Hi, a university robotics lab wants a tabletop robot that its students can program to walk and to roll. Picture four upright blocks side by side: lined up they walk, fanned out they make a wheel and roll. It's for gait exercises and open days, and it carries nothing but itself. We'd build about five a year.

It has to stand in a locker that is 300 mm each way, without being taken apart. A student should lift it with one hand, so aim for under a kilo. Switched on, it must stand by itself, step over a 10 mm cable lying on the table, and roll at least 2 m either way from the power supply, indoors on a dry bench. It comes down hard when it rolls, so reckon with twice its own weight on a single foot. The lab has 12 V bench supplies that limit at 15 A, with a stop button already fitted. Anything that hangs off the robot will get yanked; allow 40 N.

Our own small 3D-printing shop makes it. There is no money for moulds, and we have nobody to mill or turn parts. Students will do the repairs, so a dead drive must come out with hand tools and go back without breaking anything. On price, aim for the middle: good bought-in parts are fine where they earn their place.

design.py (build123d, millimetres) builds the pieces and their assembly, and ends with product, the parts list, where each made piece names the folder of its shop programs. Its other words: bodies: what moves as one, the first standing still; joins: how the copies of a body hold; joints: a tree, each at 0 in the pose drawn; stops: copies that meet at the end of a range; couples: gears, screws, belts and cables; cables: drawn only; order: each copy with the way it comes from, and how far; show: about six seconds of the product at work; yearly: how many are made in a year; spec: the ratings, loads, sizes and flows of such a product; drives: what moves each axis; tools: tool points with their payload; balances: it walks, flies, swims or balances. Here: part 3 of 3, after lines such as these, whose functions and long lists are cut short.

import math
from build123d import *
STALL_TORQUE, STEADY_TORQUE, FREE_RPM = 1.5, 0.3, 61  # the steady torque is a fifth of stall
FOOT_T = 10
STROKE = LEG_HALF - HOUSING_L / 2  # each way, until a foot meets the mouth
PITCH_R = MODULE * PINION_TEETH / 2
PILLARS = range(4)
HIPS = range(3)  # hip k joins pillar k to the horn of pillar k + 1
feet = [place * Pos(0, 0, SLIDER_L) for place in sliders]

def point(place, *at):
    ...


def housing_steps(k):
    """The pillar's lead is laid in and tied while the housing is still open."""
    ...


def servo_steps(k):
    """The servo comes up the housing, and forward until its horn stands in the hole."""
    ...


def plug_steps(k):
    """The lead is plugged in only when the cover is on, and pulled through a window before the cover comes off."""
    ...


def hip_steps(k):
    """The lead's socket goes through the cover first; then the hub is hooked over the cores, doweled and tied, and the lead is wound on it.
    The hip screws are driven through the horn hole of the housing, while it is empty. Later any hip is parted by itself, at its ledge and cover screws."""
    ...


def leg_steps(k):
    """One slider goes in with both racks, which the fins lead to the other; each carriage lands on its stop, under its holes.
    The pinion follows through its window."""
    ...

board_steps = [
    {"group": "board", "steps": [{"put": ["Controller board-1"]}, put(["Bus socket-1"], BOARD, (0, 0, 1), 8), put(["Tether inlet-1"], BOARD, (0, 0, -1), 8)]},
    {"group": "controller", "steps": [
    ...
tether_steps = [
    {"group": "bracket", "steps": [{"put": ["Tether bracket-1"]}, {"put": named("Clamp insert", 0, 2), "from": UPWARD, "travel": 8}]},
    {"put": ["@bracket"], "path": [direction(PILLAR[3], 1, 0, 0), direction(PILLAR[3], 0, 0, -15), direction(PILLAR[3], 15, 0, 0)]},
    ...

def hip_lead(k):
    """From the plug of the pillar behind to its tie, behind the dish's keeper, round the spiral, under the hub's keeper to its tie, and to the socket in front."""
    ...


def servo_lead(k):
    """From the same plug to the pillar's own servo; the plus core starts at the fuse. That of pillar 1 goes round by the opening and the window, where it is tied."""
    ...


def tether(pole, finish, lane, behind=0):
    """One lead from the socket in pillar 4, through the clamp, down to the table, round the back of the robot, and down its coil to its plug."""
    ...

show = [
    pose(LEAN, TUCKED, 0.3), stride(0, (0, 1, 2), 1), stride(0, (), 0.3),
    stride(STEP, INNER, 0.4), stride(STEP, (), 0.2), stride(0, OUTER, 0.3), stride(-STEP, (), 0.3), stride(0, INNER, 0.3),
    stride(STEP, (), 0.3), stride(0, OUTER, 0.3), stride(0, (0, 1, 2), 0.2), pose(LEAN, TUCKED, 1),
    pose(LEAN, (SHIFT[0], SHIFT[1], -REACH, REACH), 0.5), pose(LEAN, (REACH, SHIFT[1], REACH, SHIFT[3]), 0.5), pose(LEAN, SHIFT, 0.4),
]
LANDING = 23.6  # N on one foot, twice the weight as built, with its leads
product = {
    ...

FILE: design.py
    # One rail: 12 V from a bench supply that limits at 15 A, and whose latching stop button cuts it and so all drives; both stay on the bench.
    # The tether (3 m of 0.82 mm2: black minus, red plus, grey data) has a 15 A plug at each end, and is clamped where it leaves the robot.
    # It has no slip ring: its length lets the robot roll three turns each way, with one twist a turn.
    # On the controller board follow a slow 7 A fuse in a holder, which a short loads to 2.1 times its rating, a two-way surge diode,
    # a MOSFET that blocks swapped leads, and 3.3 V, 20 mA for microcontroller and inertial sensor.
    # The trunk (flat FEP lead, 3 x 0.5 mm2, 11 A; 15 A plugs) runs board - pillar 4 - hip 3 - pillar 3 - hip 2 - pillar 2 - hip 1 - pillar 1.
    # In each pillar a lead of 3 x 0.34 mm2 branches off at the trunk plug, its plus through a slow 3 A fuse, to the servo's 3 A plug.
    # No servo passes current on, and all are wired pole to pole.
    # Servo n drives slide n and hip n - 1, with a driver and an absolute encoder of its own for each; there are no brakes or fans.
    # An axis takes 0.3 A at its rating and 1.4 A stalled. With all seven stalled the board carries 9.8 A, hip 3 7 A, and a servo's plug 2.8 A.
    # The servos are set to let go on overload, within the seconds for which the main fuse bears that, and at 70 C for the sake of their seats.
    "cables": [
        *[wire for k in HIPS for wire in hip_lead(k)],
        *[wire for k in PILLARS for wire in servo_lead(k)],
        tether(-1, "black rubber", 0), tether(0, "red rubber", -1), tether(1, "grey rubber", 1, 45),
    ],
    "tools": [{"on": f"Foot-{n + 1}", "at": point(place, 0, 0, FOOT_T), "payload_kg": 0} for n, place in enumerate(feet)],  # it carries only itself
    "balances": True,
    "order": [
        *housing_steps(3), *servo_steps(3), *board_steps, *plug_steps(3),
        *[step for k in reversed(HIPS) for step in hip_steps(k) + servo_steps(k) + plug_steps(k)],
        *[step for k in reversed(PILLARS) for step in leg_steps(k)],
        *tether_steps,
    ],
    "show": show,
    "spec": {
        "grams": 990, "volts": 12,
        "work": [{"drive": f"slide {k + 1}", "by": "motor", "out": f"slide {k + 1}", "travel": 2 * STROKE, "newtons": LANDING, "rated": 1000 * STEADY_TORQUE / PITCH_R} for k in PILLARS],
        "loads": [{"on": "Foot-2", "newtons": LANDING, "way": [0, 0, 1], "at": point(feet[1], 0, 0, FOOT_T)}, {"joint": "hip 2", "newton_metres": STALL_TORQUE}],
    },
}
